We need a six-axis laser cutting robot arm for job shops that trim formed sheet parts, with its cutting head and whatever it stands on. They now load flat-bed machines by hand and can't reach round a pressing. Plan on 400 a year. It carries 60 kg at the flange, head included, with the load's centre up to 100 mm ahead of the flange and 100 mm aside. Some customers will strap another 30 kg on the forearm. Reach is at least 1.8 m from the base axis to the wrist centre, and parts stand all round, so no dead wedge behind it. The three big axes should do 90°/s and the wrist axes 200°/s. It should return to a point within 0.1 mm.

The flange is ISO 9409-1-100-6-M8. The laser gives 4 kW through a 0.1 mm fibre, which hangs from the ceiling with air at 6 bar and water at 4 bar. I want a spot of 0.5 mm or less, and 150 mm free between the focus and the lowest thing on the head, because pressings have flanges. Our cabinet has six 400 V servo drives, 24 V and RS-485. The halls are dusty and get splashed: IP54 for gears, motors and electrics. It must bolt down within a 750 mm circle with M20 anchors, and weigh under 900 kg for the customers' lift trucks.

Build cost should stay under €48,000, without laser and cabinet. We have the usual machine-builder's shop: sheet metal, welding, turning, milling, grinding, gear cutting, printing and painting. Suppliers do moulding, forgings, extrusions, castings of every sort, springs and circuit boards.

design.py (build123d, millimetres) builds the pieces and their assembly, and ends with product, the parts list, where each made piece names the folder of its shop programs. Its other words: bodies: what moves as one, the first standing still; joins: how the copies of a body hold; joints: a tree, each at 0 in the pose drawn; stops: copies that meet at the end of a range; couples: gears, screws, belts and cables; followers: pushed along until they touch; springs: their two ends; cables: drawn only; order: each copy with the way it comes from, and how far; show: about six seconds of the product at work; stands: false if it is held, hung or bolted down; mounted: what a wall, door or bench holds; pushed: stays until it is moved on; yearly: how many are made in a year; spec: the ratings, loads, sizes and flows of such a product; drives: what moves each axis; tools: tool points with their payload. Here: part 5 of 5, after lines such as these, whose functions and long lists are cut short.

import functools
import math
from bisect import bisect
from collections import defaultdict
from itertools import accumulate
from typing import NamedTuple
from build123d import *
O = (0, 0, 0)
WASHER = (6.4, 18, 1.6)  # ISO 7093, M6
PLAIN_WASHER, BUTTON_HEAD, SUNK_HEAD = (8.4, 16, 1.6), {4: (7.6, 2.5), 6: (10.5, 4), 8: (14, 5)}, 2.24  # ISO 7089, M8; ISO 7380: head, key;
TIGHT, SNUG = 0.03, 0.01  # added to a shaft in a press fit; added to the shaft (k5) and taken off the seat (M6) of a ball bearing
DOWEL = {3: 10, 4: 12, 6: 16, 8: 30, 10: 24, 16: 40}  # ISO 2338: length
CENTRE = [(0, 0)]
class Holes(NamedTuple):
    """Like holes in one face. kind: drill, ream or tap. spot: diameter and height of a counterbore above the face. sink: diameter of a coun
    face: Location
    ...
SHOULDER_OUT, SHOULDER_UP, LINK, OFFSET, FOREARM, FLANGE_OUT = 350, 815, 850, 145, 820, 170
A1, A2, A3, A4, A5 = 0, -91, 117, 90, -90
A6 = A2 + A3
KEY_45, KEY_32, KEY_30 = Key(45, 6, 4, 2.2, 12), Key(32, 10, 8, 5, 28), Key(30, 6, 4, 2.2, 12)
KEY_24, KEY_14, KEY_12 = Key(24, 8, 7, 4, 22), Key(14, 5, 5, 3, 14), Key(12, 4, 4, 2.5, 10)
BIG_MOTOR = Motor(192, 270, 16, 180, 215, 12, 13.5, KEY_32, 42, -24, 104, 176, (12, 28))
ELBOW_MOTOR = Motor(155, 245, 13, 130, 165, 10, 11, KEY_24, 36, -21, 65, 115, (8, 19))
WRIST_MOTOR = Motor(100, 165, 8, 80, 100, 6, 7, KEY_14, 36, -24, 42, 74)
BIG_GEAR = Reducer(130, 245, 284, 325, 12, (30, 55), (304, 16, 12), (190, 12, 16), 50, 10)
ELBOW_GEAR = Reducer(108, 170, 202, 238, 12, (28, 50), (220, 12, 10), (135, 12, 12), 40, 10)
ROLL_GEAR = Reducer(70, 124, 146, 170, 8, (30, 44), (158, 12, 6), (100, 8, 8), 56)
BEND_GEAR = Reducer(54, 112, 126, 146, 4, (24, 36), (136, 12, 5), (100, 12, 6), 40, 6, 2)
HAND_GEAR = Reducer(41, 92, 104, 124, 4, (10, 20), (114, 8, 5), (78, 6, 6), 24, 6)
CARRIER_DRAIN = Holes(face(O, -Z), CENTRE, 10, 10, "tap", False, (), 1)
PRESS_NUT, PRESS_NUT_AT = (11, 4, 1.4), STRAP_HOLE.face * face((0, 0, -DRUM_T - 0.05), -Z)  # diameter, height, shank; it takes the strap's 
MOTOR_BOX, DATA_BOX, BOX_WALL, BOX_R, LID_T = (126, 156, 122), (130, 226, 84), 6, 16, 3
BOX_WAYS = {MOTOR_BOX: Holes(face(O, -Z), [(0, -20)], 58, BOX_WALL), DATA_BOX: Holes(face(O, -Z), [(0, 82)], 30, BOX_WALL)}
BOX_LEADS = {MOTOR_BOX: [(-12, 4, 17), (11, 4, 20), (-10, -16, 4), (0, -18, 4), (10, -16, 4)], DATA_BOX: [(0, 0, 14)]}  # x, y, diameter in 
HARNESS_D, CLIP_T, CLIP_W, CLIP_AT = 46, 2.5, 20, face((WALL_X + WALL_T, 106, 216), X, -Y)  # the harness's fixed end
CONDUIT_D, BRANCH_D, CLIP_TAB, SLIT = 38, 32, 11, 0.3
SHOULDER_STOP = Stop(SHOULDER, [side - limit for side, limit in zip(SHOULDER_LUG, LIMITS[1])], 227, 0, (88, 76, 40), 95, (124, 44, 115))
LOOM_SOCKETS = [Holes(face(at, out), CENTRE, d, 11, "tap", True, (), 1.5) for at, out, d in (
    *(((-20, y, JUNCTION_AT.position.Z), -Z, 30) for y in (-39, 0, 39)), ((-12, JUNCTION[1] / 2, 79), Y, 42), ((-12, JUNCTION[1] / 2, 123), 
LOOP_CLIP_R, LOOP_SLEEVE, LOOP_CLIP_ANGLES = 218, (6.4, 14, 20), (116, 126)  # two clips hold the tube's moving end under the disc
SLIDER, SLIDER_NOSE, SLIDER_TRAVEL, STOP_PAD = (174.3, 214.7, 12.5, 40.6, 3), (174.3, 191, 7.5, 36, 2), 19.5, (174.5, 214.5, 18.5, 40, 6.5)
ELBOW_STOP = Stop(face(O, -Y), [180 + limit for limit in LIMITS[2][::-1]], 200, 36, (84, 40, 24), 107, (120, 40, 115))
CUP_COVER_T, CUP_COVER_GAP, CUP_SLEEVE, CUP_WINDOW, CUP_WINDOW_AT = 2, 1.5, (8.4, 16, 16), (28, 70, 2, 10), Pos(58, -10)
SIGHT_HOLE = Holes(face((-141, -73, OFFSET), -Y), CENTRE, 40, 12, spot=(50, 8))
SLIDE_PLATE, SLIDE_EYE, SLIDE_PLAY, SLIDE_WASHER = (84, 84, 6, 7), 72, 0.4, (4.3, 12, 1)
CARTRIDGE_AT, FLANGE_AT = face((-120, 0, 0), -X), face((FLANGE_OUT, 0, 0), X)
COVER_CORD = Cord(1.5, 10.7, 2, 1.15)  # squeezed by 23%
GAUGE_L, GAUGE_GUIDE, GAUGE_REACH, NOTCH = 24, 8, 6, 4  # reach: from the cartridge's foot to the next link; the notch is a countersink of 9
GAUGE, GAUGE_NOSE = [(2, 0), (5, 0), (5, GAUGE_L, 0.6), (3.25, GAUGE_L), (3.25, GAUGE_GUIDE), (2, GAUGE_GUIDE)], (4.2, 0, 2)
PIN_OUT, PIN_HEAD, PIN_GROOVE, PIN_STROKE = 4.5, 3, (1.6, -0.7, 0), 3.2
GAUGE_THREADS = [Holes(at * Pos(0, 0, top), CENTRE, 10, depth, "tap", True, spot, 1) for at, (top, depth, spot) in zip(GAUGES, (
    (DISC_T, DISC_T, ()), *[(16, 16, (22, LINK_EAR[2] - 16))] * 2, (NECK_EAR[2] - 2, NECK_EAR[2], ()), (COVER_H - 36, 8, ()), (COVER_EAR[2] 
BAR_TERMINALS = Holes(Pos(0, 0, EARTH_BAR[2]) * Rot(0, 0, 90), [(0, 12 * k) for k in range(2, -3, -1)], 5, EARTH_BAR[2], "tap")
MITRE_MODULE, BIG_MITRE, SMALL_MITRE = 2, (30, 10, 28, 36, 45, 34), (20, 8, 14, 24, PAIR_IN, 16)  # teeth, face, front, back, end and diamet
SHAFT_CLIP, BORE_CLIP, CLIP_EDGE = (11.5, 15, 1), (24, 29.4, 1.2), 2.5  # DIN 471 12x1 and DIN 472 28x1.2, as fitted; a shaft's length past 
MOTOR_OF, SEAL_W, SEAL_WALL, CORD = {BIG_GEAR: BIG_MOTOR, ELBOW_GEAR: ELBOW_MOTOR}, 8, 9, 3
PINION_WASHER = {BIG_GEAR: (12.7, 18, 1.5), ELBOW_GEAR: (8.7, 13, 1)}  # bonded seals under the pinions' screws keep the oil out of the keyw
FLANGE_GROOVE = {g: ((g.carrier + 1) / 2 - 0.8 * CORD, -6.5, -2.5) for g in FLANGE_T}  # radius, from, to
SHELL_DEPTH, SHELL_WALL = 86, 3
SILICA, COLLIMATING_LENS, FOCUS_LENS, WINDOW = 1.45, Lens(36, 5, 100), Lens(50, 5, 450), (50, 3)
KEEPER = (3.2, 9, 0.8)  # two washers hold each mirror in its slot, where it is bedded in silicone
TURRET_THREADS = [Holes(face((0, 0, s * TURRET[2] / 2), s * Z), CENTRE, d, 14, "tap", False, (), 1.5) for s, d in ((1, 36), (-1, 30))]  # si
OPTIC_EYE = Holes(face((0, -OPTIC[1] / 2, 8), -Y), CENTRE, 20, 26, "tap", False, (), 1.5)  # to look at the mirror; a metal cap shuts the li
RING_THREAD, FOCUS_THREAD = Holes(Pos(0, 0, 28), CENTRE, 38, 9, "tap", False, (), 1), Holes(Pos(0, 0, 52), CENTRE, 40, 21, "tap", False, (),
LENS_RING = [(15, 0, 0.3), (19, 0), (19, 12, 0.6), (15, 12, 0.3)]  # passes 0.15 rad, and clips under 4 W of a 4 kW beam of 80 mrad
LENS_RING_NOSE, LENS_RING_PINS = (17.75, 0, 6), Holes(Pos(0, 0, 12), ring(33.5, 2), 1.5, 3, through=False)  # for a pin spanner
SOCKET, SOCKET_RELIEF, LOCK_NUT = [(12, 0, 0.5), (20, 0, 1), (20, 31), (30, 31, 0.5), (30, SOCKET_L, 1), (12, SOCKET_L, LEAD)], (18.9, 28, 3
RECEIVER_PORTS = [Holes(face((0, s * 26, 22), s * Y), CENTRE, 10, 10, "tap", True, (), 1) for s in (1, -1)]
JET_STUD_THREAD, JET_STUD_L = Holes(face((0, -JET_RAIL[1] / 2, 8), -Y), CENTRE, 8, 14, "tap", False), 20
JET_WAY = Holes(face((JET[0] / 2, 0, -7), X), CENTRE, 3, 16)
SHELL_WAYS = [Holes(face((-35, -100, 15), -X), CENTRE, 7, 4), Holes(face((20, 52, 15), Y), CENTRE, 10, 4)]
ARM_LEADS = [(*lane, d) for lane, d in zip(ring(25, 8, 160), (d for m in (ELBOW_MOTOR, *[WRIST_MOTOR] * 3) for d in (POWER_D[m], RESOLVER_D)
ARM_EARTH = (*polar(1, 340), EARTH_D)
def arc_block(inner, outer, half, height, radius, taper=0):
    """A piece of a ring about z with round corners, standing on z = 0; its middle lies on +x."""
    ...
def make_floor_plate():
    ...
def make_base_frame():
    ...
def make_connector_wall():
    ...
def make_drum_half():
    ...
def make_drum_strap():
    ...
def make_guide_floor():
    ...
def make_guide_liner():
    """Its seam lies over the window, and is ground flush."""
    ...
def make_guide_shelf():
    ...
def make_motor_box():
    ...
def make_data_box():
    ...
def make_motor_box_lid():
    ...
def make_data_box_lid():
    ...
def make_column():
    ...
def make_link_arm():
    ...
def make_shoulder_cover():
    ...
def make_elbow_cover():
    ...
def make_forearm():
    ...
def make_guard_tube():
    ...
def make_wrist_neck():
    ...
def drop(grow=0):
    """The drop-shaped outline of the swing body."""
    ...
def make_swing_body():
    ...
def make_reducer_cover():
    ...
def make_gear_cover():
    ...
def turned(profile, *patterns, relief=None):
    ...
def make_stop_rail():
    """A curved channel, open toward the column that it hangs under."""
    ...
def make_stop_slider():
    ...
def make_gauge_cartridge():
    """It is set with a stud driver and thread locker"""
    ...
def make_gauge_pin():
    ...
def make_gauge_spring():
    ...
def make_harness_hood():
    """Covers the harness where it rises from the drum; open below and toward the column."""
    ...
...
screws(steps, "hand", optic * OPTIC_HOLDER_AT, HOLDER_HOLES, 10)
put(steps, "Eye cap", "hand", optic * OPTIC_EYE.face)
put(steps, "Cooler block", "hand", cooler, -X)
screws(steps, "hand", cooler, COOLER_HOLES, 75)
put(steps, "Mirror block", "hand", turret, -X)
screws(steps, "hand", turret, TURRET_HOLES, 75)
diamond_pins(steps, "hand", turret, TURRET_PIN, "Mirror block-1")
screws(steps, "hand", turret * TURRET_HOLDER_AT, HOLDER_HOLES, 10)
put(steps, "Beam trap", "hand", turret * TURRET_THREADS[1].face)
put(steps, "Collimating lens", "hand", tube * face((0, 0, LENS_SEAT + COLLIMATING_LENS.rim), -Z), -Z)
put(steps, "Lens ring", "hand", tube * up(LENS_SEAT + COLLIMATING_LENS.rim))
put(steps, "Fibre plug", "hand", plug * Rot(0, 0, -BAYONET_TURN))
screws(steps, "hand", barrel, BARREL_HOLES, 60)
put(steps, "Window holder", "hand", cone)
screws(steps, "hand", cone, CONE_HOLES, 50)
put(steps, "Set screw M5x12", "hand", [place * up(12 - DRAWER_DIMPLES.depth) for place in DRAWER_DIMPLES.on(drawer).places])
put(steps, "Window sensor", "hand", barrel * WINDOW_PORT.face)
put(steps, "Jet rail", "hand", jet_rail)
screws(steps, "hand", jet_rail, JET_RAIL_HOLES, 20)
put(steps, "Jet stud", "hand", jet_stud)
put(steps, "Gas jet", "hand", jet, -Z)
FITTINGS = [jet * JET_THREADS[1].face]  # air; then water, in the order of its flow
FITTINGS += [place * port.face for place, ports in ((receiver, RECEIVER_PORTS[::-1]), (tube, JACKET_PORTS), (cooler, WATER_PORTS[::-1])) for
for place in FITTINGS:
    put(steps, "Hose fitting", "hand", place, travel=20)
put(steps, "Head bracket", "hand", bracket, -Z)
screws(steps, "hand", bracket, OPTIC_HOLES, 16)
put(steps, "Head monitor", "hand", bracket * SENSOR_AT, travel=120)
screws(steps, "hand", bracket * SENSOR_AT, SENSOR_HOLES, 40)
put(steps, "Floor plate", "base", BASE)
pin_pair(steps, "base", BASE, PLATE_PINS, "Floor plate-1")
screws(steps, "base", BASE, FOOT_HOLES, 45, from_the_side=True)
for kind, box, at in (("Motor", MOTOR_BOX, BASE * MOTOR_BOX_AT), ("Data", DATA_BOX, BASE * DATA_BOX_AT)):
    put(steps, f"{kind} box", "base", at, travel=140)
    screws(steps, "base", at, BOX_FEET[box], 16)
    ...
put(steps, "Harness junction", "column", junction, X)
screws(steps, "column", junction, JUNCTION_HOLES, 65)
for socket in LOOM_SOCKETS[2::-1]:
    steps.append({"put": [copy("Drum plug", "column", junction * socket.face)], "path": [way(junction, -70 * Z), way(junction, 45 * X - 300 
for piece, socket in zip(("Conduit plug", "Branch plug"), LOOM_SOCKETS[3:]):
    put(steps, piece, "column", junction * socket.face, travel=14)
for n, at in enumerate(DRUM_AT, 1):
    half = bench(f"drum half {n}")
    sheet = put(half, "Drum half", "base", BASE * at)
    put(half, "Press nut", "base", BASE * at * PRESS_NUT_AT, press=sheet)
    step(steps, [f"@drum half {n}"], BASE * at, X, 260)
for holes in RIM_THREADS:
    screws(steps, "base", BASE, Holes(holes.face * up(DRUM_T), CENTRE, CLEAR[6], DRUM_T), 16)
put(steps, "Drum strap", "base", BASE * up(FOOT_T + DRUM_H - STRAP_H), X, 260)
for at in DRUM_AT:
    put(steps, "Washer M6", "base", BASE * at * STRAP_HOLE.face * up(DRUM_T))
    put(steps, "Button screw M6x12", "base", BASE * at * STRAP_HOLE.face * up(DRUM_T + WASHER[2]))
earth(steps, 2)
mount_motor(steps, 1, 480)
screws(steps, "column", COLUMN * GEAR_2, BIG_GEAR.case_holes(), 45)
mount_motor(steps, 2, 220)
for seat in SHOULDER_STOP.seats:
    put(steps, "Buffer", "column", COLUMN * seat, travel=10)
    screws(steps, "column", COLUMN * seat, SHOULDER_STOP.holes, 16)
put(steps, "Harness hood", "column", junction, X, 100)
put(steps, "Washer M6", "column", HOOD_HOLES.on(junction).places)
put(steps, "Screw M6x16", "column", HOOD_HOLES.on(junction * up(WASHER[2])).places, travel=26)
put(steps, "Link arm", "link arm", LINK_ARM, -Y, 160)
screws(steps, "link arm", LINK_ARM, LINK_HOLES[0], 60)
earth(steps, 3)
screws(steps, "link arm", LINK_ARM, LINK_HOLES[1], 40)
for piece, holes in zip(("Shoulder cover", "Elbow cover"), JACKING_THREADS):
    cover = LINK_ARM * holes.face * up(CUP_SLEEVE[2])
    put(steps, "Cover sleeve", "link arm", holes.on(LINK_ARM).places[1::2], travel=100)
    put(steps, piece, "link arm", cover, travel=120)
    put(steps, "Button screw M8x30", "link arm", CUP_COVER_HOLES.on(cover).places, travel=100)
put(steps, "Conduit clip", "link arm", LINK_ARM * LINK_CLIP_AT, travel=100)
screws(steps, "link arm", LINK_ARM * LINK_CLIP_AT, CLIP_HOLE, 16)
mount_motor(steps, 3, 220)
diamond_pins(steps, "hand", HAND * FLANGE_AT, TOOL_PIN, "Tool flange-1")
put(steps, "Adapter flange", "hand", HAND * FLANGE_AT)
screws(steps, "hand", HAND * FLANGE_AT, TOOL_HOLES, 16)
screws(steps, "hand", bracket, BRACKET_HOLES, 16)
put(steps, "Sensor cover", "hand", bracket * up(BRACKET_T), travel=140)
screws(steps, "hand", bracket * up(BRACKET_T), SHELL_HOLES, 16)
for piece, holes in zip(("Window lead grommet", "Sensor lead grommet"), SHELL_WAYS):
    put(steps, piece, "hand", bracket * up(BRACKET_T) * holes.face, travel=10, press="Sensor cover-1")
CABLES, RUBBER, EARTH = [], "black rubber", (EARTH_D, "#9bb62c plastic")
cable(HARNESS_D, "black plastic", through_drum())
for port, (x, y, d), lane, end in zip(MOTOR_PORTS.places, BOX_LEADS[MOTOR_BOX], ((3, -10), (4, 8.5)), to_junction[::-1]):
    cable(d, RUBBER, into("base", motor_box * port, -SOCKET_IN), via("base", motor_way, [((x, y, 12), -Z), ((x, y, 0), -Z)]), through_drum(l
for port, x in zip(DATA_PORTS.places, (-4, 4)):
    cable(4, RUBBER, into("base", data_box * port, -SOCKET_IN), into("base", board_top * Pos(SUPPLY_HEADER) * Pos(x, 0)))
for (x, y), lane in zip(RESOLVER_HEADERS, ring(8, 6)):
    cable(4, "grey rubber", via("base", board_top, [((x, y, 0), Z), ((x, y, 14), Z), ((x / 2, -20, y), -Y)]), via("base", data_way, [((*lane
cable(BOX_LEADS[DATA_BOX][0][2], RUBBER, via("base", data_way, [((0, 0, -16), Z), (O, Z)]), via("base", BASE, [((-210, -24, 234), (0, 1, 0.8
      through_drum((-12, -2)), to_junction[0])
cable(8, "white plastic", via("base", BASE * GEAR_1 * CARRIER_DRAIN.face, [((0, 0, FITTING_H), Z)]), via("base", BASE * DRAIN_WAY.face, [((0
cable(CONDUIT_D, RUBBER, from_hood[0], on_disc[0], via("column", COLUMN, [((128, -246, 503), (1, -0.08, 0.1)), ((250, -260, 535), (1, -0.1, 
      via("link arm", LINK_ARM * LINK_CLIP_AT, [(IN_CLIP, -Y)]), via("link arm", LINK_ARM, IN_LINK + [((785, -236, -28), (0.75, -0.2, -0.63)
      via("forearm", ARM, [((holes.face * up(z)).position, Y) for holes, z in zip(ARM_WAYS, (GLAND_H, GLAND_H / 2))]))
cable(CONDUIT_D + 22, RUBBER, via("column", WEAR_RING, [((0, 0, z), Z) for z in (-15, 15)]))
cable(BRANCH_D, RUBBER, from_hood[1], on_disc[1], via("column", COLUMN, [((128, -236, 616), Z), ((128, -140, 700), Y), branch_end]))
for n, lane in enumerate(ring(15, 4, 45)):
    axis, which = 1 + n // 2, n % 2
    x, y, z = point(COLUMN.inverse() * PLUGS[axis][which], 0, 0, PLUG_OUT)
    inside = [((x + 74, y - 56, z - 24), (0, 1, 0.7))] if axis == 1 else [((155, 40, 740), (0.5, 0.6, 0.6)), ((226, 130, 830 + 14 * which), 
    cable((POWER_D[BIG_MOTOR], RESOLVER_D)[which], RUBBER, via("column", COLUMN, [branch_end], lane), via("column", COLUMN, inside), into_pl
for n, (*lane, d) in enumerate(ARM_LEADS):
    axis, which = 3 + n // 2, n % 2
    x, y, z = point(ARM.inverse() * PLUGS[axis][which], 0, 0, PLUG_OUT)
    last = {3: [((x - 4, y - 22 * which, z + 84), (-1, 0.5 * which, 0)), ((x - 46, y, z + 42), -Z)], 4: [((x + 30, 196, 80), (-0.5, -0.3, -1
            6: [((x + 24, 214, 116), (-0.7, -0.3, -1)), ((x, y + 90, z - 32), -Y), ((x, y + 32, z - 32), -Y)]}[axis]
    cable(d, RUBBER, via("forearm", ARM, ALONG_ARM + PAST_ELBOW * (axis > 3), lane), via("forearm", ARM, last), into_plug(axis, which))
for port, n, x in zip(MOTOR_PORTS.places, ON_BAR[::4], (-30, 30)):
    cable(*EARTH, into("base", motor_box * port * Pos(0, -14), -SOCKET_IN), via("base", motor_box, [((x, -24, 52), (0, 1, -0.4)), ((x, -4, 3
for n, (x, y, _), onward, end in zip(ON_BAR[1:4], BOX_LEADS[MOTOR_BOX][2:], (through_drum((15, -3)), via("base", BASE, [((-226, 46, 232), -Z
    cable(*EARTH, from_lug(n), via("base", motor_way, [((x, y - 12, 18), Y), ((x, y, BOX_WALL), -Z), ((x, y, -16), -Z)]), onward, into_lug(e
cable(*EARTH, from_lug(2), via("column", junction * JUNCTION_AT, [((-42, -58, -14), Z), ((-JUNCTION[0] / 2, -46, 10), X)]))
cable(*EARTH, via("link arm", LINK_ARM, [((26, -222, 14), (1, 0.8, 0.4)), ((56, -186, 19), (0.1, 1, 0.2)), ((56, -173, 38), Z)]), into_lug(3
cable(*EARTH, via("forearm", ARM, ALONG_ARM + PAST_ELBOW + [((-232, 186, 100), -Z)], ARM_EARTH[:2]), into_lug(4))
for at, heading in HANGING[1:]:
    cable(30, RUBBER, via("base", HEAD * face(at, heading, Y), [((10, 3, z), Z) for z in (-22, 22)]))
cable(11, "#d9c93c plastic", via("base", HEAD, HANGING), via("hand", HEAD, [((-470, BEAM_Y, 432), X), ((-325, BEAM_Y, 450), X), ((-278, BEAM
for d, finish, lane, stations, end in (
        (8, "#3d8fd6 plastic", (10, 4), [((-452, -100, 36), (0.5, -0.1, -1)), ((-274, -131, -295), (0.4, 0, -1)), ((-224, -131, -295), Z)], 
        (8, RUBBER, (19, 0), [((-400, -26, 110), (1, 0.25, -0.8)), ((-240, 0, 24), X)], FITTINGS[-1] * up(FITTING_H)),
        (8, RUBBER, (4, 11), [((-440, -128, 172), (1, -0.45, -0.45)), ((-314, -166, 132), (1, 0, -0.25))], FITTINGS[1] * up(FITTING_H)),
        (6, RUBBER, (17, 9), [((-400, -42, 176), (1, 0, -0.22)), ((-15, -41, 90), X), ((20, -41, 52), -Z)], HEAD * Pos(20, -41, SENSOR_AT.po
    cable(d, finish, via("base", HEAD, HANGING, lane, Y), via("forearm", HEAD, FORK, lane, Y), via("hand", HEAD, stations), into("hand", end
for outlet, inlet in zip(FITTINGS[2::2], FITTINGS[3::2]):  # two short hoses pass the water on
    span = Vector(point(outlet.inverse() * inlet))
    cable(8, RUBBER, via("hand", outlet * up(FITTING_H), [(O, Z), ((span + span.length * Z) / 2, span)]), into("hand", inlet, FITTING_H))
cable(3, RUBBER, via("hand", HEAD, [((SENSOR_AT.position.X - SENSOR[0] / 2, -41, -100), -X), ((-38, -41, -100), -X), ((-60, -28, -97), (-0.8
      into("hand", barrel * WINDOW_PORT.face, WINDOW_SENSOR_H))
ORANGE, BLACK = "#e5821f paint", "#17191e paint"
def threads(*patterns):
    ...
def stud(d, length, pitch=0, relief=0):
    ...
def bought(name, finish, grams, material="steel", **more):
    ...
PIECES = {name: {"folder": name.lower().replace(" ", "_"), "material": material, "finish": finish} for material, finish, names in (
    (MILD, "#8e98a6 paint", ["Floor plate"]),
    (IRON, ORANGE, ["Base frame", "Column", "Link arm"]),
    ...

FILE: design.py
for name, planned in (("Gauge cartridge", stud(10, -GAUGE_L, 1, -GAUGE_NOSE[2])), ("Eye cap", stud(20, 24, 1.5, 3)), ("Collimator tube", stud(36, 12, 1.5, 2) + threads(RING_THREAD, FOCUS_THREAD)),
                      ("Beam trap", stud(30, 12, 1.5, 3)), ("Lens ring", stud(RING_THREAD.d, -LENS_RING[-1][1], 1, -LENS_RING_NOSE[2])), ("Fibre socket", stud(FOCUS_THREAD.d, -SOCKET_RELIEF[1], 1.5)),
                      ("Mirror block", threads(*TURRET_THREADS)), ("Optic housing", threads(OPTIC_EYE))):
    PIECES[name]["threads"] = planned
for name, holes in zip(("Column", "Link arm", "Link arm", "Wrist neck", "Reducer cover", "Reducer cover"), GAUGE_THREADS):
    PIECES[name].setdefault("threads", []).extend(threads(holes))

for kind, m, name, grams in (("Main", BIG_MOTOR, "AC servomotor 400 V 5 kW 27 Nm, with resolver and 24 V brake", 27000), ("Elbow", ELBOW_MOTOR, "AC servomotor 400 V 3 kW 13 Nm, with resolver and 24 V brake", 16000),
                             ("Wrist", WRIST_MOTOR, "AC servomotor 400 V 1.1 kW 4.5 Nm, with resolver and 24 V brake", 5300)):
    for part, finish, share in (("housing", "#1a222b paint", 0.23), ("stator", "copper", 0.36), ("rotor", "steel", 0.22), ("brake", "steel", 0.11), ("resolver", "brass", 0.02), ("cap", "#1a222b paint", 0.03), ("bearing", "steel", 0.004)):
        PIECES[f"{kind} motor {part}"] = bought(name, finish, round(grams * share))
    if m.centre:
        PIECES[f"{kind} motor rotor"]["threads"] = threads(m.shaft_thread)
    PIECES[f"{kind} motor receptacle"] = bought(name, "#1a222b paint", 60, threads=threads(RECEPTACLE_THREAD))
for kind, gear, name, grams in (("Main", BIG_GEAR, "two-stage cycloidal reducer 3700 Nm, with main bearings for 7000 Nm of tilt, 14000 Nm at an emergency stop", 44000), ("Elbow", ELBOW_GEAR, "two-stage cycloidal reducer 1600 Nm, with main bearings", 22000)):
    for part, share in (("pin ring", 0.3), ("output seal", 0.003), ("output bearing", 0.03), ("carrier", 0.41), ("cycloid discs", 0.15), ("crank", 0.022), ("sun pinion", 0.01)):
        PIECES[f"{kind} {part}"] = bought(name, "black rubber" if "seal" in part else "steel", round(grams * share))
    PIECES[f"{kind} pin ring"]["threads"], PIECES[f"{kind} carrier"]["threads"] = threads(rear_threads(gear)), threads(carrier_threads(gear), *[CARRIER_DRAIN] * (gear is BIG_GEAR))
    PIECES[f"{kind} shaft seal"] = bought(f"radial shaft seal {gear.hub}x{gear.hub + 2 * SEAL_WALL}x{SEAL_W} FKM", "brown rubber", 20, "rubber FKM")
    PIECES[f"{kind} sealing washer"] = bought("bonded sealing washer {}x{}x{}, steel with an FKM lip".format(*PINION_WASHER[gear]), "zinc steel", {BIG_GEAR: 1.2, ELBOW_GEAR: 0.5}[gear])
    PIECES[f"{kind} O-ring"] = {"bought": f"ORING {2 * FLANGE_GROOVE[gear][0]:g}x{CORD}"}
for kind, name, grams in (("Roll", "sealed hollow-shaft cycloidal reducer 420 Nm, with crossed roller bearing", 8500), ("Bend", "sealed cycloidal reducer 270 Nm, with crossed roller bearing and zero notch", 5400),
                          ("Hand", "sealed cycloidal reducer 130 Nm, with crossed roller bearing", 2900)):
    for part, share in (("case", 0.32), ("carrier", 0.61), ("input", 0.07)):
        PIECES[f"{kind} reducer {part}"] = bought(name, "steel", round(grams * share))
PIECES["Hand reducer carrier"]["threads"] = threads(carrier_threads(HAND_GEAR))
BEARINGS = {6001: (12, 28, 8), 6801: (12, 21, 5), 6806: (30, 42, 7), 6814: (70, 90, 10), 6909: (45, 68, 12)}
# Both rings of each bearing sit tight, so those that run at the motors' speed have the larger clearance C3
for size, grams, clearance in zip(BEARINGS, (22, 6, 26, 136, 128), (" C3", " C3", " C3", "", " C3")):
    for part in ("Inner", "Outer"):
        PIECES[f"{part} ring {size}"] = bought(f"sealed deep groove ball bearing {size}-2RS{clearance}", "steel", grams // 2)
PIECES |= {name: {"bought": f"ISO4762 {name.split()[1]}"} for name in PLACES if name.startswith("Screw")}
PIECES |= {name: {"bought": f"ISO7380 {name.split()[2]}"} for name in PLACES if name.startswith("Button screw")}
for name in ("Screw M20x45", "Button screw M6x12"):
    PIECES[name]["finish"] = "zinc steel"
for name in ("Button screw M8x30", "Screw M4x40"):
    PIECES[name]["finish"] = ORANGE  # painted with the arm; a few hidden ones of these sizes stay bare
PIECES |= {name: {"bought": f"ISO2338 {name.split()[1]}"} for name in PLACES if name.startswith("Dowel")}

PIECES |= {name: bought(f"hardened and ground diamond locating pin {d}x{length}, shank r6, head f6", "steel", round(d * d * length * 0.0054, 1))
           for d, length in DOWEL.items() if (name := f"Diamond pin {d}x{length}") in PLACES}
PIECES |= {name: {"bought": f"ORING {name.split()[1]}"} for name in PLACES if name.startswith("O-ring")}
PIECES |= {f"Key {k.w}x{k.h}x{k.length}": bought(f"parallel key DIN 6885 {k.w}x{k.h}x{k.length}", "steel", round(k.w * k.h * k.length * 0.0072, 1)) for k in (KEY_32, KEY_30, KEY_24, KEY_14, KEY_12)}
FIBRE_CONNECTOR = "fibre connector 4 kW, plug and water-cooled receiver with latching bayonet and interlock"
PIECES |= {
    "Jet stud": {"bought": f"ROD M8x{JET_STUD_L}"},
    "Set screw M4x4": {"bought": "ISO4026 M4x4"},
    "Set screw M4x6": {"bought": "ISO4026 M4x6"},
    "Set screw M4x8": {"bought": "ISO4026 M4x8"},
    "Set screw M5x12": {"bought": "ISO4026 M5x12"},
    "Sunk screw M6x16": {"bought": "ISO10642 M6x16"},
    "Washer M8": {"bought": "ISO7089 M8"},
    "E-clip": {"bought": "DIN6799 3.2"},
    "Circlip 12": bought("circlip DIN 471 12x1", "blackened steel", 0.5, "spring steel", flexible=True),
    "Circlip 28": bought("circlip DIN 472 28x1.2", "blackened steel", 1.8, "spring steel", flexible=True),
    "Lock nut": bought("slotted lock nut DIN 981 KM8, M40x1.5", "blackened steel", 85, threads=threads(FOCUS_THREAD._replace(face=up(LOCK_NUT[1]), depth=LOCK_NUT[1]))),
    "Press nut": bought("self-clinching nut M6, for a hole of 8.75", "zinc steel", 2.5, threads=threads(Holes(up(PRESS_NUT[1]), CENTRE, 6, sum(PRESS_NUT[1:])))),
    "Gauge cap": bought("screw cap M10x1", "black plastic", 1, "PA6", threads=threads(Holes(Pos(O), CENTRE, 10, 6, fine=1))),
    "Keeper washer": bought("large washer ISO 7093 M3, PTFE", "white plastic", 0.1, "PTFE"),
    "Washer M6": bought("large washer ISO 7093 M6", "zinc steel", 3),
    "Washer M4": bought("large washer ISO 7093 M4", "zinc steel", 0.8),
    "Clip sleeve": bought("spacer sleeve 6.4x14x20", "zinc steel", 19),
    "Cover sleeve": bought("spacer sleeve 8.4x16x16", "zinc steel", 18),
    "Cover O-ring": bought("O-ring 174x1.5 NBR", "black rubber", 1, "rubber NBR"),
    "Motor box seal": bought("endless EPDM foam cord 3 mm, 483 long", "black rubber", 2, "foam"),
    "Data box seal": bought("endless EPDM foam cord 3 mm, 631 long", "black rubber", 2, "foam"),
    "Large mitre gear": bought("hardened and ground mitre gear, module 2, 30 teeth, bore 30 N6", "steel", 170),
    "Small mitre gear": bought("hardened and ground mitre gear, module 2, 20 teeth, bore 12 K6", "steel", 65),
    "Toothed belt": bought("toothed belt HTD 440-5M-15", "black rubber", 20, "rubber CR"),
    "Trunnion seal": bought("radial shaft seal 70x85x8 FKM", "brown rubber", 20, "rubber FKM"),
    "Oil plug": bought("magnetic oil plug DIN 906 M10x1", "zinc steel", 4, threads=stud(10, 8, 1)),
    "Buffer": bought("polyurethane rubber buffer 88x40x76 on a steel plate, 1875 J", "black rubber", 405, "TPU"),
    "Elbow buffer": bought("polyurethane rubber buffer 84x24x40 on a steel plate, 525 J", "black rubber", 135, "TPU"),
    "Wrist buffer": bought("polyurethane rubber saddle buffer 84x28x21 on a steel plate, 190 J", "black rubber", 85, "TPU"),
    "Stop pad": bought("crush block of foamed aluminium, 25 MPa, 40x40x126, cut to shape", "aluminium", 162, "aluminium"),
    "Conduit clamp": bought("hinged clamp, 38 mm", "black plastic", 60, "PA6"),
    "Conduit clip": bought("lined cable clamp DIN 3016, 38x20", "blackened steel", 36),
    "Conduit gland": bought("split flanged gland that locks into the ribs of 38 mm conduit, with its gasket", "black plastic", 50, "PA6"),
    "Cable grommet": bought("slit rubber strain relief grommet for nine cables", "black rubber", 18, "rubber NBR"),
    "Motor grommet": bought("slit rubber sealing grommet for five cables", "black rubber", 30, "rubber NBR"),
    "Data grommet": bought("slit rubber sealing grommet for a 14 mm cable", "black rubber", 12, "rubber NBR"),
    "Sensor lead grommet": bought("rubber strain relief grommet for a 6 mm cable", "black rubber", 1, "rubber NBR"),
    "Window lead grommet": bought("rubber strain relief grommet for a 3 mm cable", "black rubber", 1, "rubber NBR"),
    "Harness clip": bought("lined cable clamp DIN 3016, 46x20", "zinc steel", 42),
    "Earth bar": bought("earth bar 90x12x8 with five M5 terminals", "brass", 64, "brass", threads=threads(BAR_TERMINALS)),
    "Earth lug": bought("ring terminal M5 for 4 mm2, with its toothed contact washer", "brass", 3, "brass"),
    "Sight cap": bought("rubber blind grommet 40", "black rubber", 16, "rubber NBR"),
    "Standoff": bought("hexagon spacer M3x12, male and female", "brass", 2, "brass", threads=stud(3, 5) + threads(STANDOFF_THREAD)),
    "Power plug": bought("keyed circular plug M23, 6 poles, 630 V 30 A", "nickel", 90, "zinc", threads=stud(23, 10, 1)),
    "Resolver plug": bought("keyed circular plug M23, 12 poles", "nickel", 80, "zinc", threads=stud(23, 10, 1)),
    "Main motor socket": bought("keyed panel connector MS3102 28-20 with gasket, 500 V, 10 contacts of 23 A and 4 of 13 A", "black plastic", 110, "aluminium"),
    "Arm motor socket": bought("keyed panel connector MS3102 28-11 with gasket, 500 V, 4 contacts of 23 A and 18 of 13 A", "black plastic", 110, "aluminium"),
    "Data socket": bought("keyed panel connector, 17 poles, for data and 24 V", "black plastic", 120, "zinc", threads=stud(25, 18, 1.5)),
    "Harness junction": bought("sealed junction box with five keyed sockets, 630 V 40 A", "black plastic", 600, "PA6", threads=threads(*LOOM_SOCKETS)),
    "Drum plug": bought("keyed circular plug M30, up to 48 poles, 630 V 30 A", "nickel", 110, "zinc", threads=stud(30, 10, 1.5)),
    "Conduit plug": bought("keyed hybrid plug M42 for 38 mm conduit, 21 power and 32 signal poles, 630 V 16 A", "black plastic", 150, "aluminium", threads=stud(42, 10, 1.5)),
    "Branch plug": bought("keyed hybrid plug M36 for 32 mm conduit, 12 power and 16 signal poles, 630 V 30 A", "black plastic", 120, "aluminium", threads=stud(36, 10, 1.5)),
    "Mirror": bought("dielectric laser mirror 36x30x5", "chrome", 12, "glass"),
    "Collimating lens": bought("aspheric fused silica lens 36, focal length 100", "clear", 13, "glass"),
    "Focus lens": bought("fused silica lens 50, focal length 450", "clear", 24, "glass"),
    "Protective window": bought("fused silica window 50x3", "clear", 13, "glass"),
    "Fibre plug": bought(FIBRE_CONNECTOR, "stainless steel", 600, "stainless steel"),
    "Fibre receiver": bought(FIBRE_CONNECTOR, "blackened steel", 350, "stainless steel", threads=threads(*RECEIVER_PORTS)),
    "Hose fitting": bought("push-in hose fitting M10x1 with its sealing ring, 8 mm, 25 bar", "nickel", 14, "brass", threads=stud(10, 8, 1)),
    "Head monitor": bought("sensor amplifier 24 V 2 W, with a relay for the laser's safety loop", "grey plastic", 150, "ABS"),
    "Window sensor": bought("stray light sensor M10x1, filtered for the laser's wavelength", "nickel", 20, "brass", threads=stud(10, 8, 1)),
}


def copies(name, shape):
    return [place * shape for place in PLACES[name]]


if __name__ == "__main__":
    assembly = Compound(children=[
        *copies("Main motor flange", make_main_motor_flange()),  # Main motor flange
        *copies("Elbow motor flange", make_elbow_motor_flange()),  # Elbow motor flange
        *copies("Stop rail", make_stop_rail()),  # Stop rail
        *copies("Stop slider", make_stop_slider()),  # Stop slider
        *copies("Column", make_column()),  # Column
        *copies("Base frame", make_base_frame()),  # Base frame
        *copies("Connector wall", make_connector_wall()),  # Connector wall
        *copies("Guide floor", make_guide_floor()),  # Guide floor
        *copies("Guide liner", make_guide_liner()),  # Guide liner
        *copies("Guide shelf", make_guide_shelf()),  # Guide shelf
        *copies("Gauge cartridge", make_gauge_cartridge()),  # Gauge cartridge
        *copies("Gauge pin", make_gauge_pin()),  # Gauge pin
        *copies("Gauge spring", make_gauge_spring()),  # Gauge spring
        *copies("Trunnion", make_trunnion()),  # Trunnion
        *copies("Cross shaft", make_cross_shaft()),  # Cross shaft
        *copies("Bevel sleeve", make_bevel_sleeve()),  # Bevel sleeve
        *copies("Wrist housing", make_wrist_housing()),  # Wrist housing
        *copies("Idler gear", make_idler_gear()),  # Idler gear
        *copies("Gear cover", make_gear_cover()),  # Gear cover
        *copies("Idler stud", make_idler_stud()),  # Idler stud
        *copies("Reducer cover", make_reducer_cover()),  # Reducer cover
        *copies("Swing body", make_swing_body()),  # Swing body
        *copies("Bearing cartridge", make_bearing_cartridge()),  # Bearing cartridge
        *copies("Flange shaft", make_flange_shaft()),  # Flange shaft
        *copies("Flange pinion shaft", make_flange_pinion_shaft()),  # Flange pinion shaft
        *copies("Bend pinion shaft", make_bend_pinion_shaft()),  # Bend pinion shaft
        *copies("Bend shaft", make_bend_shaft()),  # Bend shaft
        *copies("Roll shaft", make_roll_shaft()),  # Roll shaft
        *copies("Wrist neck", make_wrist_neck()),  # Wrist neck
        *copies("Spur gear", make_spur_gear()),  # Spur gear
        *copies("Tool flange", make_tool_flange()),  # Tool flange
        *copies("Roll motor pulley", make_roll_motor_pulley()),  # Roll motor pulley
        *copies("Bend motor pulley", make_bend_motor_pulley()),  # Bend motor pulley
        *copies("Forearm", make_forearm()),  # Forearm
        *copies("Roll shaft pulley", make_roll_shaft_pulley()),  # Roll shaft pulley
        *copies("Bend shaft pulley", make_bend_shaft_pulley()),  # Bend shaft pulley
        *copies("Shaft coupling", make_shaft_coupling()),  # Shaft coupling
        *copies("Motor plate", make_motor_plate()),  # Motor plate
        *copies("Slide plate", make_slide_plate()),  # Slide plate
        *copies("Belt cover", make_belt_cover()),  # Belt cover
        *copies("Guard tube", make_guard_tube()),  # Guard tube
        *copies("Mirror holder", make_mirror_holder()),  # Mirror holder
        *copies("Optic housing", make_optic_housing()),  # Optic housing
        *copies("Eye cap", make_eye_cap()),  # Eye cap
        *copies("Cooler block", make_cooler_block()),  # Cooler block
        *copies("Mirror block", make_mirror_block()),  # Mirror block
        *copies("Beam trap", make_beam_trap()),  # Beam trap
        *copies("Collimator tube", make_collimator_tube()),  # Collimator tube
        *copies("Water jacket", make_water_jacket()),  # Water jacket
        *copies("Lens ring", make_lens_ring()),  # Lens ring
        *copies("Fibre socket", make_fibre_socket()),  # Fibre socket
        *copies("Lens barrel", make_lens_barrel()),  # Lens barrel
        *copies("Focus spacer", make_focus_spacer()),  # Focus spacer
        *copies("Window holder", make_window_holder()),  # Window holder
        *copies("Window drawer", make_window_drawer()),  # Window drawer
        *copies("Jet rail", make_jet_rail()),  # Jet rail
        *copies("Gas jet", make_gas_jet()),  # Gas jet
        *copies("Head bracket", make_head_bracket()),  # Head bracket
        *copies("Floor plate", make_floor_plate()),  # Floor plate
        *copies("Motor box", make_motor_box()),  # Motor box
        *copies("Motor box lid", make_motor_box_lid()),  # Motor box lid
        *copies("Data box", make_data_box()),  # Data box
        *copies("Resolver board", make_resolver_board()),  # Resolver board
        *copies("Data box lid", make_data_box_lid()),  # Data box lid
        *copies("Drum half", make_drum_half()),  # Drum half
        *copies("Drum strap", make_drum_strap()),  # Drum strap
        *copies("Harness hood", make_harness_hood()),  # Harness hood
        *copies("Link arm", make_link_arm()),  # Link arm
        *copies("Shoulder cover", make_shoulder_cover()),  # Shoulder cover
        *copies("Elbow cover", make_elbow_cover()),  # Elbow cover
        *copies("Adapter flange", make_adapter_flange()),  # Adapter flange
        *copies("Sensor cover", make_sensor_cover()),  # Sensor cover
        *copies("Main shaft seal", make_lip_seal(BIG_GEAR.hub, BIG_GEAR.hub + 2 * SEAL_WALL, SEAL_W)),  # Main shaft seal
        *copies("Main O-ring", make_o_ring(2 * FLANGE_GROOVE[BIG_GEAR][0], CORD)),  # Main O-ring
        *copies("Oil plug", make_set_screw(10, 8)),  # Oil plug
        *copies("Main pin ring", make_pin_ring(BIG_GEAR)),  # Main pin ring
        *copies("Main output seal", make_lip_seal(BIG_GEAR.carrier, BIG_GEAR.carrier + 20, SEAL_W)),  # Main output seal
        *copies("Main output bearing", turned(main_bearing_band(BIG_GEAR, 0))),  # Main output bearing
        *copies("Main carrier", make_carrier(BIG_GEAR)),  # Main carrier
        *copies("Main cycloid discs", make_cycloid_discs(BIG_GEAR)),  # Main cycloid discs
        *copies("Main crank", make_crank(BIG_GEAR)),  # Main crank
        *copies("Main motor housing", make_motor_housing(BIG_MOTOR)),  # Main motor housing
        *copies("Main motor stator", make_motor_stator(BIG_MOTOR)),  # Main motor stator
        *copies("Main motor brake", make_motor_brake(BIG_MOTOR)),  # Main motor brake
        *copies("Main motor resolver", make_motor_resolver(BIG_MOTOR)),  # Main motor resolver
        *copies("Main motor cap", make_motor_cap(BIG_MOTOR)),  # Main motor cap
        *copies("Main motor bearing", make_motor_bearing(BIG_MOTOR)),  # Main motor bearing
        *copies("Main motor receptacle", make_motor_receptacle()),  # Main motor receptacle
        *copies("Main motor rotor", make_motor_rotor(BIG_MOTOR)),  # Main motor rotor
        *copies("Key 10x8x28", make_key(KEY_32)),  # Key 10x8x28
        *copies("Power plug", make_motor_plug()),  # Power plug
        *copies("Resolver plug", make_motor_plug()),  # Resolver plug
        *copies("Main sun pinion", make_sun_pinion(BIG_GEAR)),  # Main sun pinion
        *copies("Main sealing washer", make_ring(*PINION_WASHER[BIG_GEAR])),  # Main sealing washer
        *copies("Elbow shaft seal", make_lip_seal(ELBOW_GEAR.hub, ELBOW_GEAR.hub + 2 * SEAL_WALL, SEAL_W)),  # Elbow shaft seal
        *copies("Elbow O-ring", make_o_ring(2 * FLANGE_GROOVE[ELBOW_GEAR][0], CORD)),  # Elbow O-ring
        *copies("Elbow pin ring", make_pin_ring(ELBOW_GEAR)),  # Elbow pin ring
        *copies("Elbow output seal", make_lip_seal(ELBOW_GEAR.carrier, ELBOW_GEAR.carrier + 20, SEAL_W)),  # Elbow output seal
        *copies("Elbow output bearing", turned(main_bearing_band(ELBOW_GEAR, 0))),  # Elbow output bearing
        *copies("Elbow carrier", make_carrier(ELBOW_GEAR)),  # Elbow carrier
        *copies("Elbow cycloid discs", make_cycloid_discs(ELBOW_GEAR)),  # Elbow cycloid discs
        *copies("Elbow crank", make_crank(ELBOW_GEAR)),  # Elbow crank
        *copies("Elbow motor housing", make_motor_housing(ELBOW_MOTOR)),  # Elbow motor housing
        *copies("Elbow motor stator", make_motor_stator(ELBOW_MOTOR)),  # Elbow motor stator
        *copies("Elbow motor brake", make_motor_brake(ELBOW_MOTOR)),  # Elbow motor brake
        *copies("Elbow motor resolver", make_motor_resolver(ELBOW_MOTOR)),  # Elbow motor resolver
        *copies("Elbow motor cap", make_motor_cap(ELBOW_MOTOR)),  # Elbow motor cap
        *copies("Elbow motor bearing", make_motor_bearing(ELBOW_MOTOR)),  # Elbow motor bearing
        *copies("Elbow motor receptacle", make_motor_receptacle()),  # Elbow motor receptacle
        *copies("Elbow motor rotor", make_motor_rotor(ELBOW_MOTOR)),  # Elbow motor rotor

        *copies("Key 8x7x22", make_key(KEY_24)),  # Key 8x7x22
        *copies("Elbow sun pinion", make_sun_pinion(ELBOW_GEAR)),  # Elbow sun pinion
        *copies("Elbow sealing washer", make_ring(*PINION_WASHER[ELBOW_GEAR])),  # Elbow sealing washer
        *copies("Stop pad", arc_block(*STOP_PAD)),  # Stop pad
        *copies("E-clip", make_circlip(2 * PIN_GROOVE[0], 7, 0.6, 2.7)),  # E-clip
        *copies("Gauge cap", make_gauge_cap()),  # Gauge cap
        *copies("Clip sleeve", make_ring(*LOOP_SLEEVE)),  # Clip sleeve
        *copies("Cover sleeve", make_ring(*CUP_SLEEVE)),  # Cover sleeve
        *copies("Harness clip", make_clip(HARNESS_D)),  # Harness clip
        *copies("Conduit clip", make_clip(CONDUIT_D)),  # Conduit clip
        *copies("Earth lug", make_earth_lug()),  # Earth lug
        *copies("Inner ring 6001", make_inner_ring(*BEARINGS[6001])),  # Inner ring 6001
        *copies("Outer ring 6001", make_outer_ring(*BEARINGS[6001])),  # Outer ring 6001
        *copies("Key 4x4x10", make_key(KEY_12)),  # Key 4x4x10
        *copies("Small mitre gear", make_mitre_gear(SMALL_MITRE, KEY_12)),  # Small mitre gear
        *copies("Roll reducer case", make_wrist_case(ROLL_GEAR)),  # Roll reducer case
        *copies("Roll reducer carrier", make_wrist_carrier(ROLL_GEAR)),  # Roll reducer carrier
        *copies("Roll reducer input", make_roll_input()),  # Roll reducer input
        *copies("Bend reducer case", make_wrist_case(BEND_GEAR)),  # Bend reducer case
        *copies("Bend reducer carrier", make_wrist_carrier(BEND_GEAR)),  # Bend reducer carrier
        *copies("Bend reducer input", make_bend_input()),  # Bend reducer input
        *copies("Key 6x4x12", make_key(KEY_30)),  # Key 6x4x12
        *copies("Large mitre gear", make_mitre_gear(BIG_MITRE, KEY_30, 2 * SNUG)),  # Large mitre gear
        *copies("Hand reducer case", make_wrist_case(HAND_GEAR)),  # Hand reducer case
        *copies("Hand reducer carrier", make_wrist_carrier(HAND_GEAR)),  # Hand reducer carrier
        *copies("Hand reducer input", make_hand_input()),  # Hand reducer input
        *copies("Cover O-ring", make_cord(drop, COVER_CORD)),  # Cover O-ring
        *copies("Trunnion seal", make_lip_seal(70, 85, SEAL_W)),  # Trunnion seal
        *copies("Inner ring 6814", make_inner_ring(*BEARINGS[6814])),  # Inner ring 6814
        *copies("Outer ring 6814", make_outer_ring(*BEARINGS[6814])),  # Outer ring 6814
        *copies("Inner ring 6806", make_inner_ring(*BEARINGS[6806])),  # Inner ring 6806
        *copies("Outer ring 6806", make_outer_ring(*BEARINGS[6806])),  # Outer ring 6806
        *copies("Key 5x5x14", make_key(KEY_14)),  # Key 5x5x14
        *copies("Dowel 4x12", make_ring(0, 4, 12)),  # Dowel 4x12
        *copies("Wrist motor housing", make_motor_housing(WRIST_MOTOR)),  # Wrist motor housing
        *copies("Wrist motor stator", make_motor_stator(WRIST_MOTOR)),  # Wrist motor stator
        *copies("Wrist motor brake", make_motor_brake(WRIST_MOTOR)),  # Wrist motor brake
        *copies("Wrist motor resolver", make_motor_resolver(WRIST_MOTOR)),  # Wrist motor resolver
        *copies("Wrist motor cap", make_motor_cap(WRIST_MOTOR)),  # Wrist motor cap
        *copies("Wrist motor bearing", make_motor_bearing(WRIST_MOTOR)),  # Wrist motor bearing
        *copies("Wrist motor receptacle", make_motor_receptacle()),  # Wrist motor receptacle
        *copies("Wrist motor rotor", make_motor_rotor(WRIST_MOTOR)),  # Wrist motor rotor
        *copies("Set screw M4x8", make_set_screw(4, 8)),  # Set screw M4x8
        *copies("Inner ring 6909", make_inner_ring(*BEARINGS[6909])),  # Inner ring 6909
        *copies("Outer ring 6909", make_outer_ring(*BEARINGS[6909])),  # Outer ring 6909
        *copies("Washer M6", make_ring(*WASHER)),  # Washer M6
        *copies("Toothed belt", make_toothed_belt()),  # Toothed belt
        *copies("Set screw M4x6", make_set_screw(4, 6)),  # Set screw M4x6
        *copies("Set screw M4x4", make_set_screw(4, 4)),  # Set screw M4x4
        *copies("Inner ring 6801", make_inner_ring(*BEARINGS[6801])),  # Inner ring 6801
        *copies("Outer ring 6801", make_outer_ring(*BEARINGS[6801])),  # Outer ring 6801
        *copies("Circlip 12", make_circlip(*SHAFT_CLIP)),  # Circlip 12
        *copies("Circlip 28", make_circlip(*BORE_CLIP, 6)),  # Circlip 28
        *copies("Washer M4", make_ring(*SLIDE_WASHER)),  # Washer M4
        *copies("Washer M8", make_ring(*PLAIN_WASHER)),  # Washer M8
        *copies("Sight cap", make_grommet(SIGHT_HOLE.d, 5, height=6)),  # Sight cap
        *copies("Elbow buffer", make_buffer(ELBOW_STOP)),  # Elbow buffer
        *copies("Wrist buffer", make_wrist_buffer()),  # Wrist buffer
        *copies("Conduit gland", make_conduit_gland()),  # Conduit gland
        *copies("Cable grommet", make_slit_grommet(CONDUIT_D, 16, [*ARM_LEADS, ARM_EARTH], over=0.5)),  # Cable grommet
        *copies("Conduit clamp", make_conduit_clamp()),  # Conduit clamp
        *copies("Mirror", make_mirror()),  # Mirror
        *copies("Keeper washer", make_ring(*KEEPER)),  # Keeper washer
        *copies("Collimating lens", make_lens(COLLIMATING_LENS)),  # Collimating lens
        *copies("Lock nut", make_lock_nut()),  # Lock nut
        *copies("Fibre receiver", make_fibre_receiver()),  # Fibre receiver
        *copies("Fibre plug", make_fibre_plug()),  # Fibre plug
        *copies("Focus lens", make_lens(FOCUS_LENS)),  # Focus lens
        *copies("Protective window", make_ring(0, WINDOW[0] - 0.1, WINDOW[1])),  # Protective window
        *copies("O-ring 40x2.5", make_o_ring(40, 2.5)),  # O-ring 40x2.5
        *copies("O-ring 42x2.5", make_o_ring(42, 2.5)),  # O-ring 42x2.5
        *copies("O-ring 45x2.5", make_o_ring(45, 2.5)),  # O-ring 45x2.5
        *copies("O-ring 46x2.5", make_o_ring(46, 2.5)),  # O-ring 46x2.5
        *copies("O-ring 84x2.5", make_o_ring(84, 2.5)),  # O-ring 84x2.5
        *copies("O-ring 100x2.5", make_o_ring(100, 2.5)),  # O-ring 100x2.5
        *copies("Window sensor", make_window_sensor()),  # Window sensor
        *copies("Jet stud", make_jet_stud()),  # Jet stud
        *copies("Hose fitting", make_hose_fitting()),  # Hose fitting
        *copies("Head monitor", make_head_monitor()),  # Head monitor
        *copies("Dowel 16x40", make_ring(0, 16, 40)),  # Dowel 16x40
        *copies("Motor grommet", make_slit_grommet(BOX_WAYS[MOTOR_BOX].d, BOX_WALL, BOX_LEADS[MOTOR_BOX])),  # Motor grommet
        *copies("Main motor socket", make_motor_socket()),  # Main motor socket
        *copies("Arm motor socket", make_motor_socket()),  # Arm motor socket
        *copies("Motor box seal", make_lid_seal(MOTOR_BOX)),  # Motor box seal
        *copies("Data grommet", make_slit_grommet(BOX_WAYS[DATA_BOX].d, BOX_WALL, BOX_LEADS[DATA_BOX])),  # Data grommet
        *copies("Data socket", make_data_socket()),  # Data socket
        *copies("Standoff", make_standoff()),  # Standoff
        *copies("Data box seal", make_lid_seal(DATA_BOX)),  # Data box seal
        *copies("Buffer", make_buffer(SHOULDER_STOP)),  # Buffer
        *copies("Harness junction", make_junction()),  # Harness junction
        *copies("Drum plug", make_loom_plug(LOOM_SOCKETS[0], 24)),  # Drum plug
        *copies("Conduit plug", make_loom_plug(LOOM_SOCKETS[3], CONDUIT_D + 2)),  # Conduit plug
        *copies("Branch plug", make_loom_plug(LOOM_SOCKETS[4], BRANCH_D + 2)),  # Branch plug
        *copies("Earth bar", make_earth_bar()),  # Earth bar
        *copies("Press nut", make_press_nut()),  # Press nut
        *copies("Diamond pin 3x10", make_diamond_pin(3)),  # Diamond pin 3x10
        *copies("Dowel 4x24", make_ring(0, 4, 24)),  # Dowel 4x24
        *copies("Dowel 6x16", make_ring(0, 6, 16)),  # Dowel 6x16
        *copies("Dowel 8x30", make_ring(0, 8, 30)),  # Dowel 8x30
        *copies("Dowel 10x24", make_ring(0, 10, 24)),  # Dowel 10x24
        *copies("Diamond pin 4x12", make_diamond_pin(4)),  # Diamond pin 4x12
        *copies("Diamond pin 6x16", make_diamond_pin(6)),  # Diamond pin 6x16
        *copies("Diamond pin 8x30", make_diamond_pin(8)),  # Diamond pin 8x30
        *copies("Diamond pin 10x24", make_diamond_pin(10)),  # Diamond pin 10x24
        *copies("Diamond pin 16x40", make_diamond_pin(16)),  # Diamond pin 16x40
        *copies("Window lead grommet", make_grommet(SHELL_WAYS[0].d, SHELL_WALL, [(0, 0, 3)])),  # Window lead grommet
        *copies("Sensor lead grommet", make_grommet(SHELL_WAYS[1].d, SHELL_WALL, [(0, 0, 6)], height=8)),  # Sensor lead grommet
        *copies("Screw M8x55", make_screw(8, 55)),  # Screw M8x55
        *copies("Screw M6x45", make_screw(6, 45)),  # Screw M6x45
        *copies("Screw M12x45", make_screw(12, 45)),  # Screw M12x45
        *copies("Screw M6x12", make_screw(6, 12)),  # Screw M6x12
        *copies("Screw M12x40", make_screw(12, 40)),  # Screw M12x40
        *copies("Screw M6x16", make_screw(6, 16)),  # Screw M6x16
        *copies("Screw M5x12", make_screw(5, 12)),  # Screw M5x12
        *copies("Screw M16x50", make_screw(16, 50)),  # Screw M16x50
        *copies("Screw M6x25", make_screw(6, 25)),  # Screw M6x25
        *copies("Screw M5x16", make_screw(5, 16)),  # Screw M5x16
        *copies("Screw M8x90", make_screw(8, 90)),  # Screw M8x90
        *copies("Screw M5x35", make_screw(5, 35)),  # Screw M5x35
        *copies("Screw M6x65", make_screw(6, 65)),  # Screw M6x65
        *copies("Screw M5x25", make_screw(5, 25)),  # Screw M5x25
        *copies("Screw M4x12", make_screw(4, 12)),  # Screw M4x12
        *copies("Screw M5x20", make_screw(5, 20)),  # Screw M5x20
        *copies("Screw M4x40", make_screw(4, 40)),  # Screw M4x40
        *copies("Screw M10x40", make_screw(10, 40)),  # Screw M10x40
        *copies("Screw M10x55", make_screw(10, 55)),  # Screw M10x55
        *copies("Screw M8x100", make_screw(8, 100)),  # Screw M8x100
        *copies("Screw M6x20", make_screw(6, 20)),  # Screw M6x20
        *copies("Screw M3x12", make_screw(3, 12)),  # Screw M3x12
        *copies("Screw M6x60", make_screw(6, 60)),  # Screw M6x60
        *copies("Screw M3x10", make_screw(3, 10)),  # Screw M3x10
        *copies("Screw M5x75", make_screw(5, 75)),  # Screw M5x75
        *copies("Screw M5x50", make_screw(5, 50)),  # Screw M5x50
        *copies("Screw M20x45", make_screw(20, 45)),  # Screw M20x45
        *copies("Screw M5x8", make_screw(5, 8)),  # Screw M5x8
        *copies("Screw M3x6", make_screw(3, 6)),  # Screw M3x6
        *copies("Screw M12x35", make_screw(12, 35)),  # Screw M12x35
        *copies("Screw M16x60", make_screw(16, 60)),  # Screw M16x60
        *copies("Screw M10x30", make_screw(10, 30)),  # Screw M10x30
        *copies("Screw M8x16", make_screw(8, 16)),  # Screw M8x16
        *copies("Screw M8x30", make_screw(8, 30)),  # Screw M8x30
        *copies("Screw M4x16", make_screw(4, 16)),  # Screw M4x16
        *copies("Screw M6x30", make_screw(6, 30)),  # Screw M6x30
        *copies("Set screw M5x12", make_set_screw(5, 12)),  # Set screw M5x12
        *copies("Sunk screw M6x16", make_sunk_screw(6, 16)),  # Sunk screw M6x16
        *copies("Button screw M4x10", make_button_screw(4, 10)),  # Button screw M4x10
        *copies("Button screw M6x12", make_button_screw(6, 12)),  # Button screw M6x12
        *copies("Button screw M8x30", make_button_screw(8, 30)),  # Button screw M8x30
    ])


def cutting_pose(turn, reach, height=560, tilt=0, swing=0):
    forearm, span = math.hypot(FOREARM, OFFSET), math.hypot(reach, height)
    corner = lambda a, b, opposite: math.degrees(math.acos((a * a + b * b - opposite * opposite) / (2 * a * b)))
    a2 = -math.degrees(math.atan2(height, reach)) - corner(LINK, span, forearm)
    a3 = 180 - corner(LINK, forearm, span) + math.degrees(math.atan2(OFFSET, FOREARM))
    return {"A1": turn, "A2": round(a2 - A2), "A3": round(a3 - A3), "A4": tilt, "A5": swing, "A6": round(a2 + a3 - A6)}


# Rated and peak torque in N m, and degrees a second.
RATINGS = [(3200, 7000, 128), (3700, 9000, 102), (1550, 3900, 128), (260, 700, 260), (270, 670, 245), (130, 330, 322)]

product = {
    "name": "Six-axis laser cutting robot",
    "yearly": 400,
    "pieces": PIECES,

    "bodies": dict(BODIES),
    "joins": JOINS,
    "joints": JOINTS,
    "couples": COUPLES,
    "followers": [{"joint": "stop slider", "between": ["Stop slider-1", "Base frame-1"], "pushed": True}],
    "stops": STOPS,
    "springs": SPRINGS,
    # The controller ends axes 1 to 3 and 5 just short of their stops: the slider's pads, and the buffers. Peak torques are those of an emergency stop.
    "drives": [{"joint": f"A{n}", "by": DRIVEN_BY[n], "rated": rated, "peak": peak, "speed": speed, "brake": True, **({"with": "A4"} if n > 4 else {})}
               for n, (rated, peak, speed) in enumerate(RATINGS, 1)],
    "tools": [{"on": "Tool flange-1", "at": point(HAND * FLANGE_AT), "payload_kg": 60}],
    # Rails, all from the control cabinet (3 x 400 V, 7.3 kVA), which is left out:
    #   motor power  servo drives 1 to 6, 400 V; rated 11 A and peak 30 A (axes 1, 2), 7 and 16 A (3), 3 and 8 A (4 to 6)
    #                main motor socket: axes 1 and 2, 11 of its 14 contacts; arm motor socket: axes 3 to 6, 21 of its 22
    #   brakes       the drives' brake outputs, 24 V, 6 A in all; two cores in each motor's power cable; a brake shuts without current
    #   logic        24 V, 0.5 A; data socket 1 to the resolver board, which makes 15 V (0.5 A), 5 V (0.5 A) and 3.3 V from it and answers over RS-485
    # The cabinet fuses motor power and brakes; the board has a fuse of its own. Each motor is earthed by a core of its cable, and the frame from the earth bar.
    # Motors and brakes: socket, 17 or 20 mm cable through the drum, plug, junction under the hood, plug, conduit, own cable (12, 11 or 9 mm), front plug.
    # Resolvers and winding thermistors 1 to 6: board headers J2 to J7, 14 mm cable of screened pairs through the drum, junction, conduit, own 6 mm cable, rear plug.
    # The zeroing gauge plugs into data socket 2. The head monitor takes 24 V, 0.1 A from the laser's control by the 6 mm lead from the
    # ceiling, and reads the window sensor by the 3 mm lead. The laser's safety loop runs in the fibre's sheath to its plug, where only
    # the latched receiver closes it. The stop buttons are on the cabinet and its pendant: they cut motor power, brakes and that loop.
    "cables": CABLES,
    "order": ORDER,
    "show": [{"move": cutting_pose(-12, 1100), "seconds": 0.9},
             {"move": cutting_pose(12, 1100), "seconds": 0.9, "steady": True},
             {"move": cutting_pose(10, 1330, tilt=-15), "seconds": 0.5, "steady": True},
             {"move": cutting_pose(9, 1540, tilt=-15), "seconds": 0.5, "steady": True},
             {"move": cutting_pose(-9, 1540, swing=120), "seconds": 1.6},
             {"move": cutting_pose(-12, 1100, tilt=20, swing=30), "seconds": 1},
             {"move": {f"A{n}": 0 for n in range(1, 7)}, "seconds": 0.9}],
    "stands": False,
    "mounted": ["Floor plate-1"],
    "spec": {"grams": 778000,
             "mates": [["Tool flange-1", "PCD 100"]],
             "flows": [{"of": "air", "bar": 6, "in": point(FITTINGS[0], 0, 0, 10), "out": point(jet * JET_WAY.face, 0, 0, -2)},
                       *({"of": "water", "bar": 4, "in": point(inlet, 0, 0, 10), "out": point(outlet, 0, 0, 10), "bore": clear} for inlet, outlet, clear in zip(FITTINGS[1::2], FITTINGS[2::2], (6, 3, 6)))]},
}
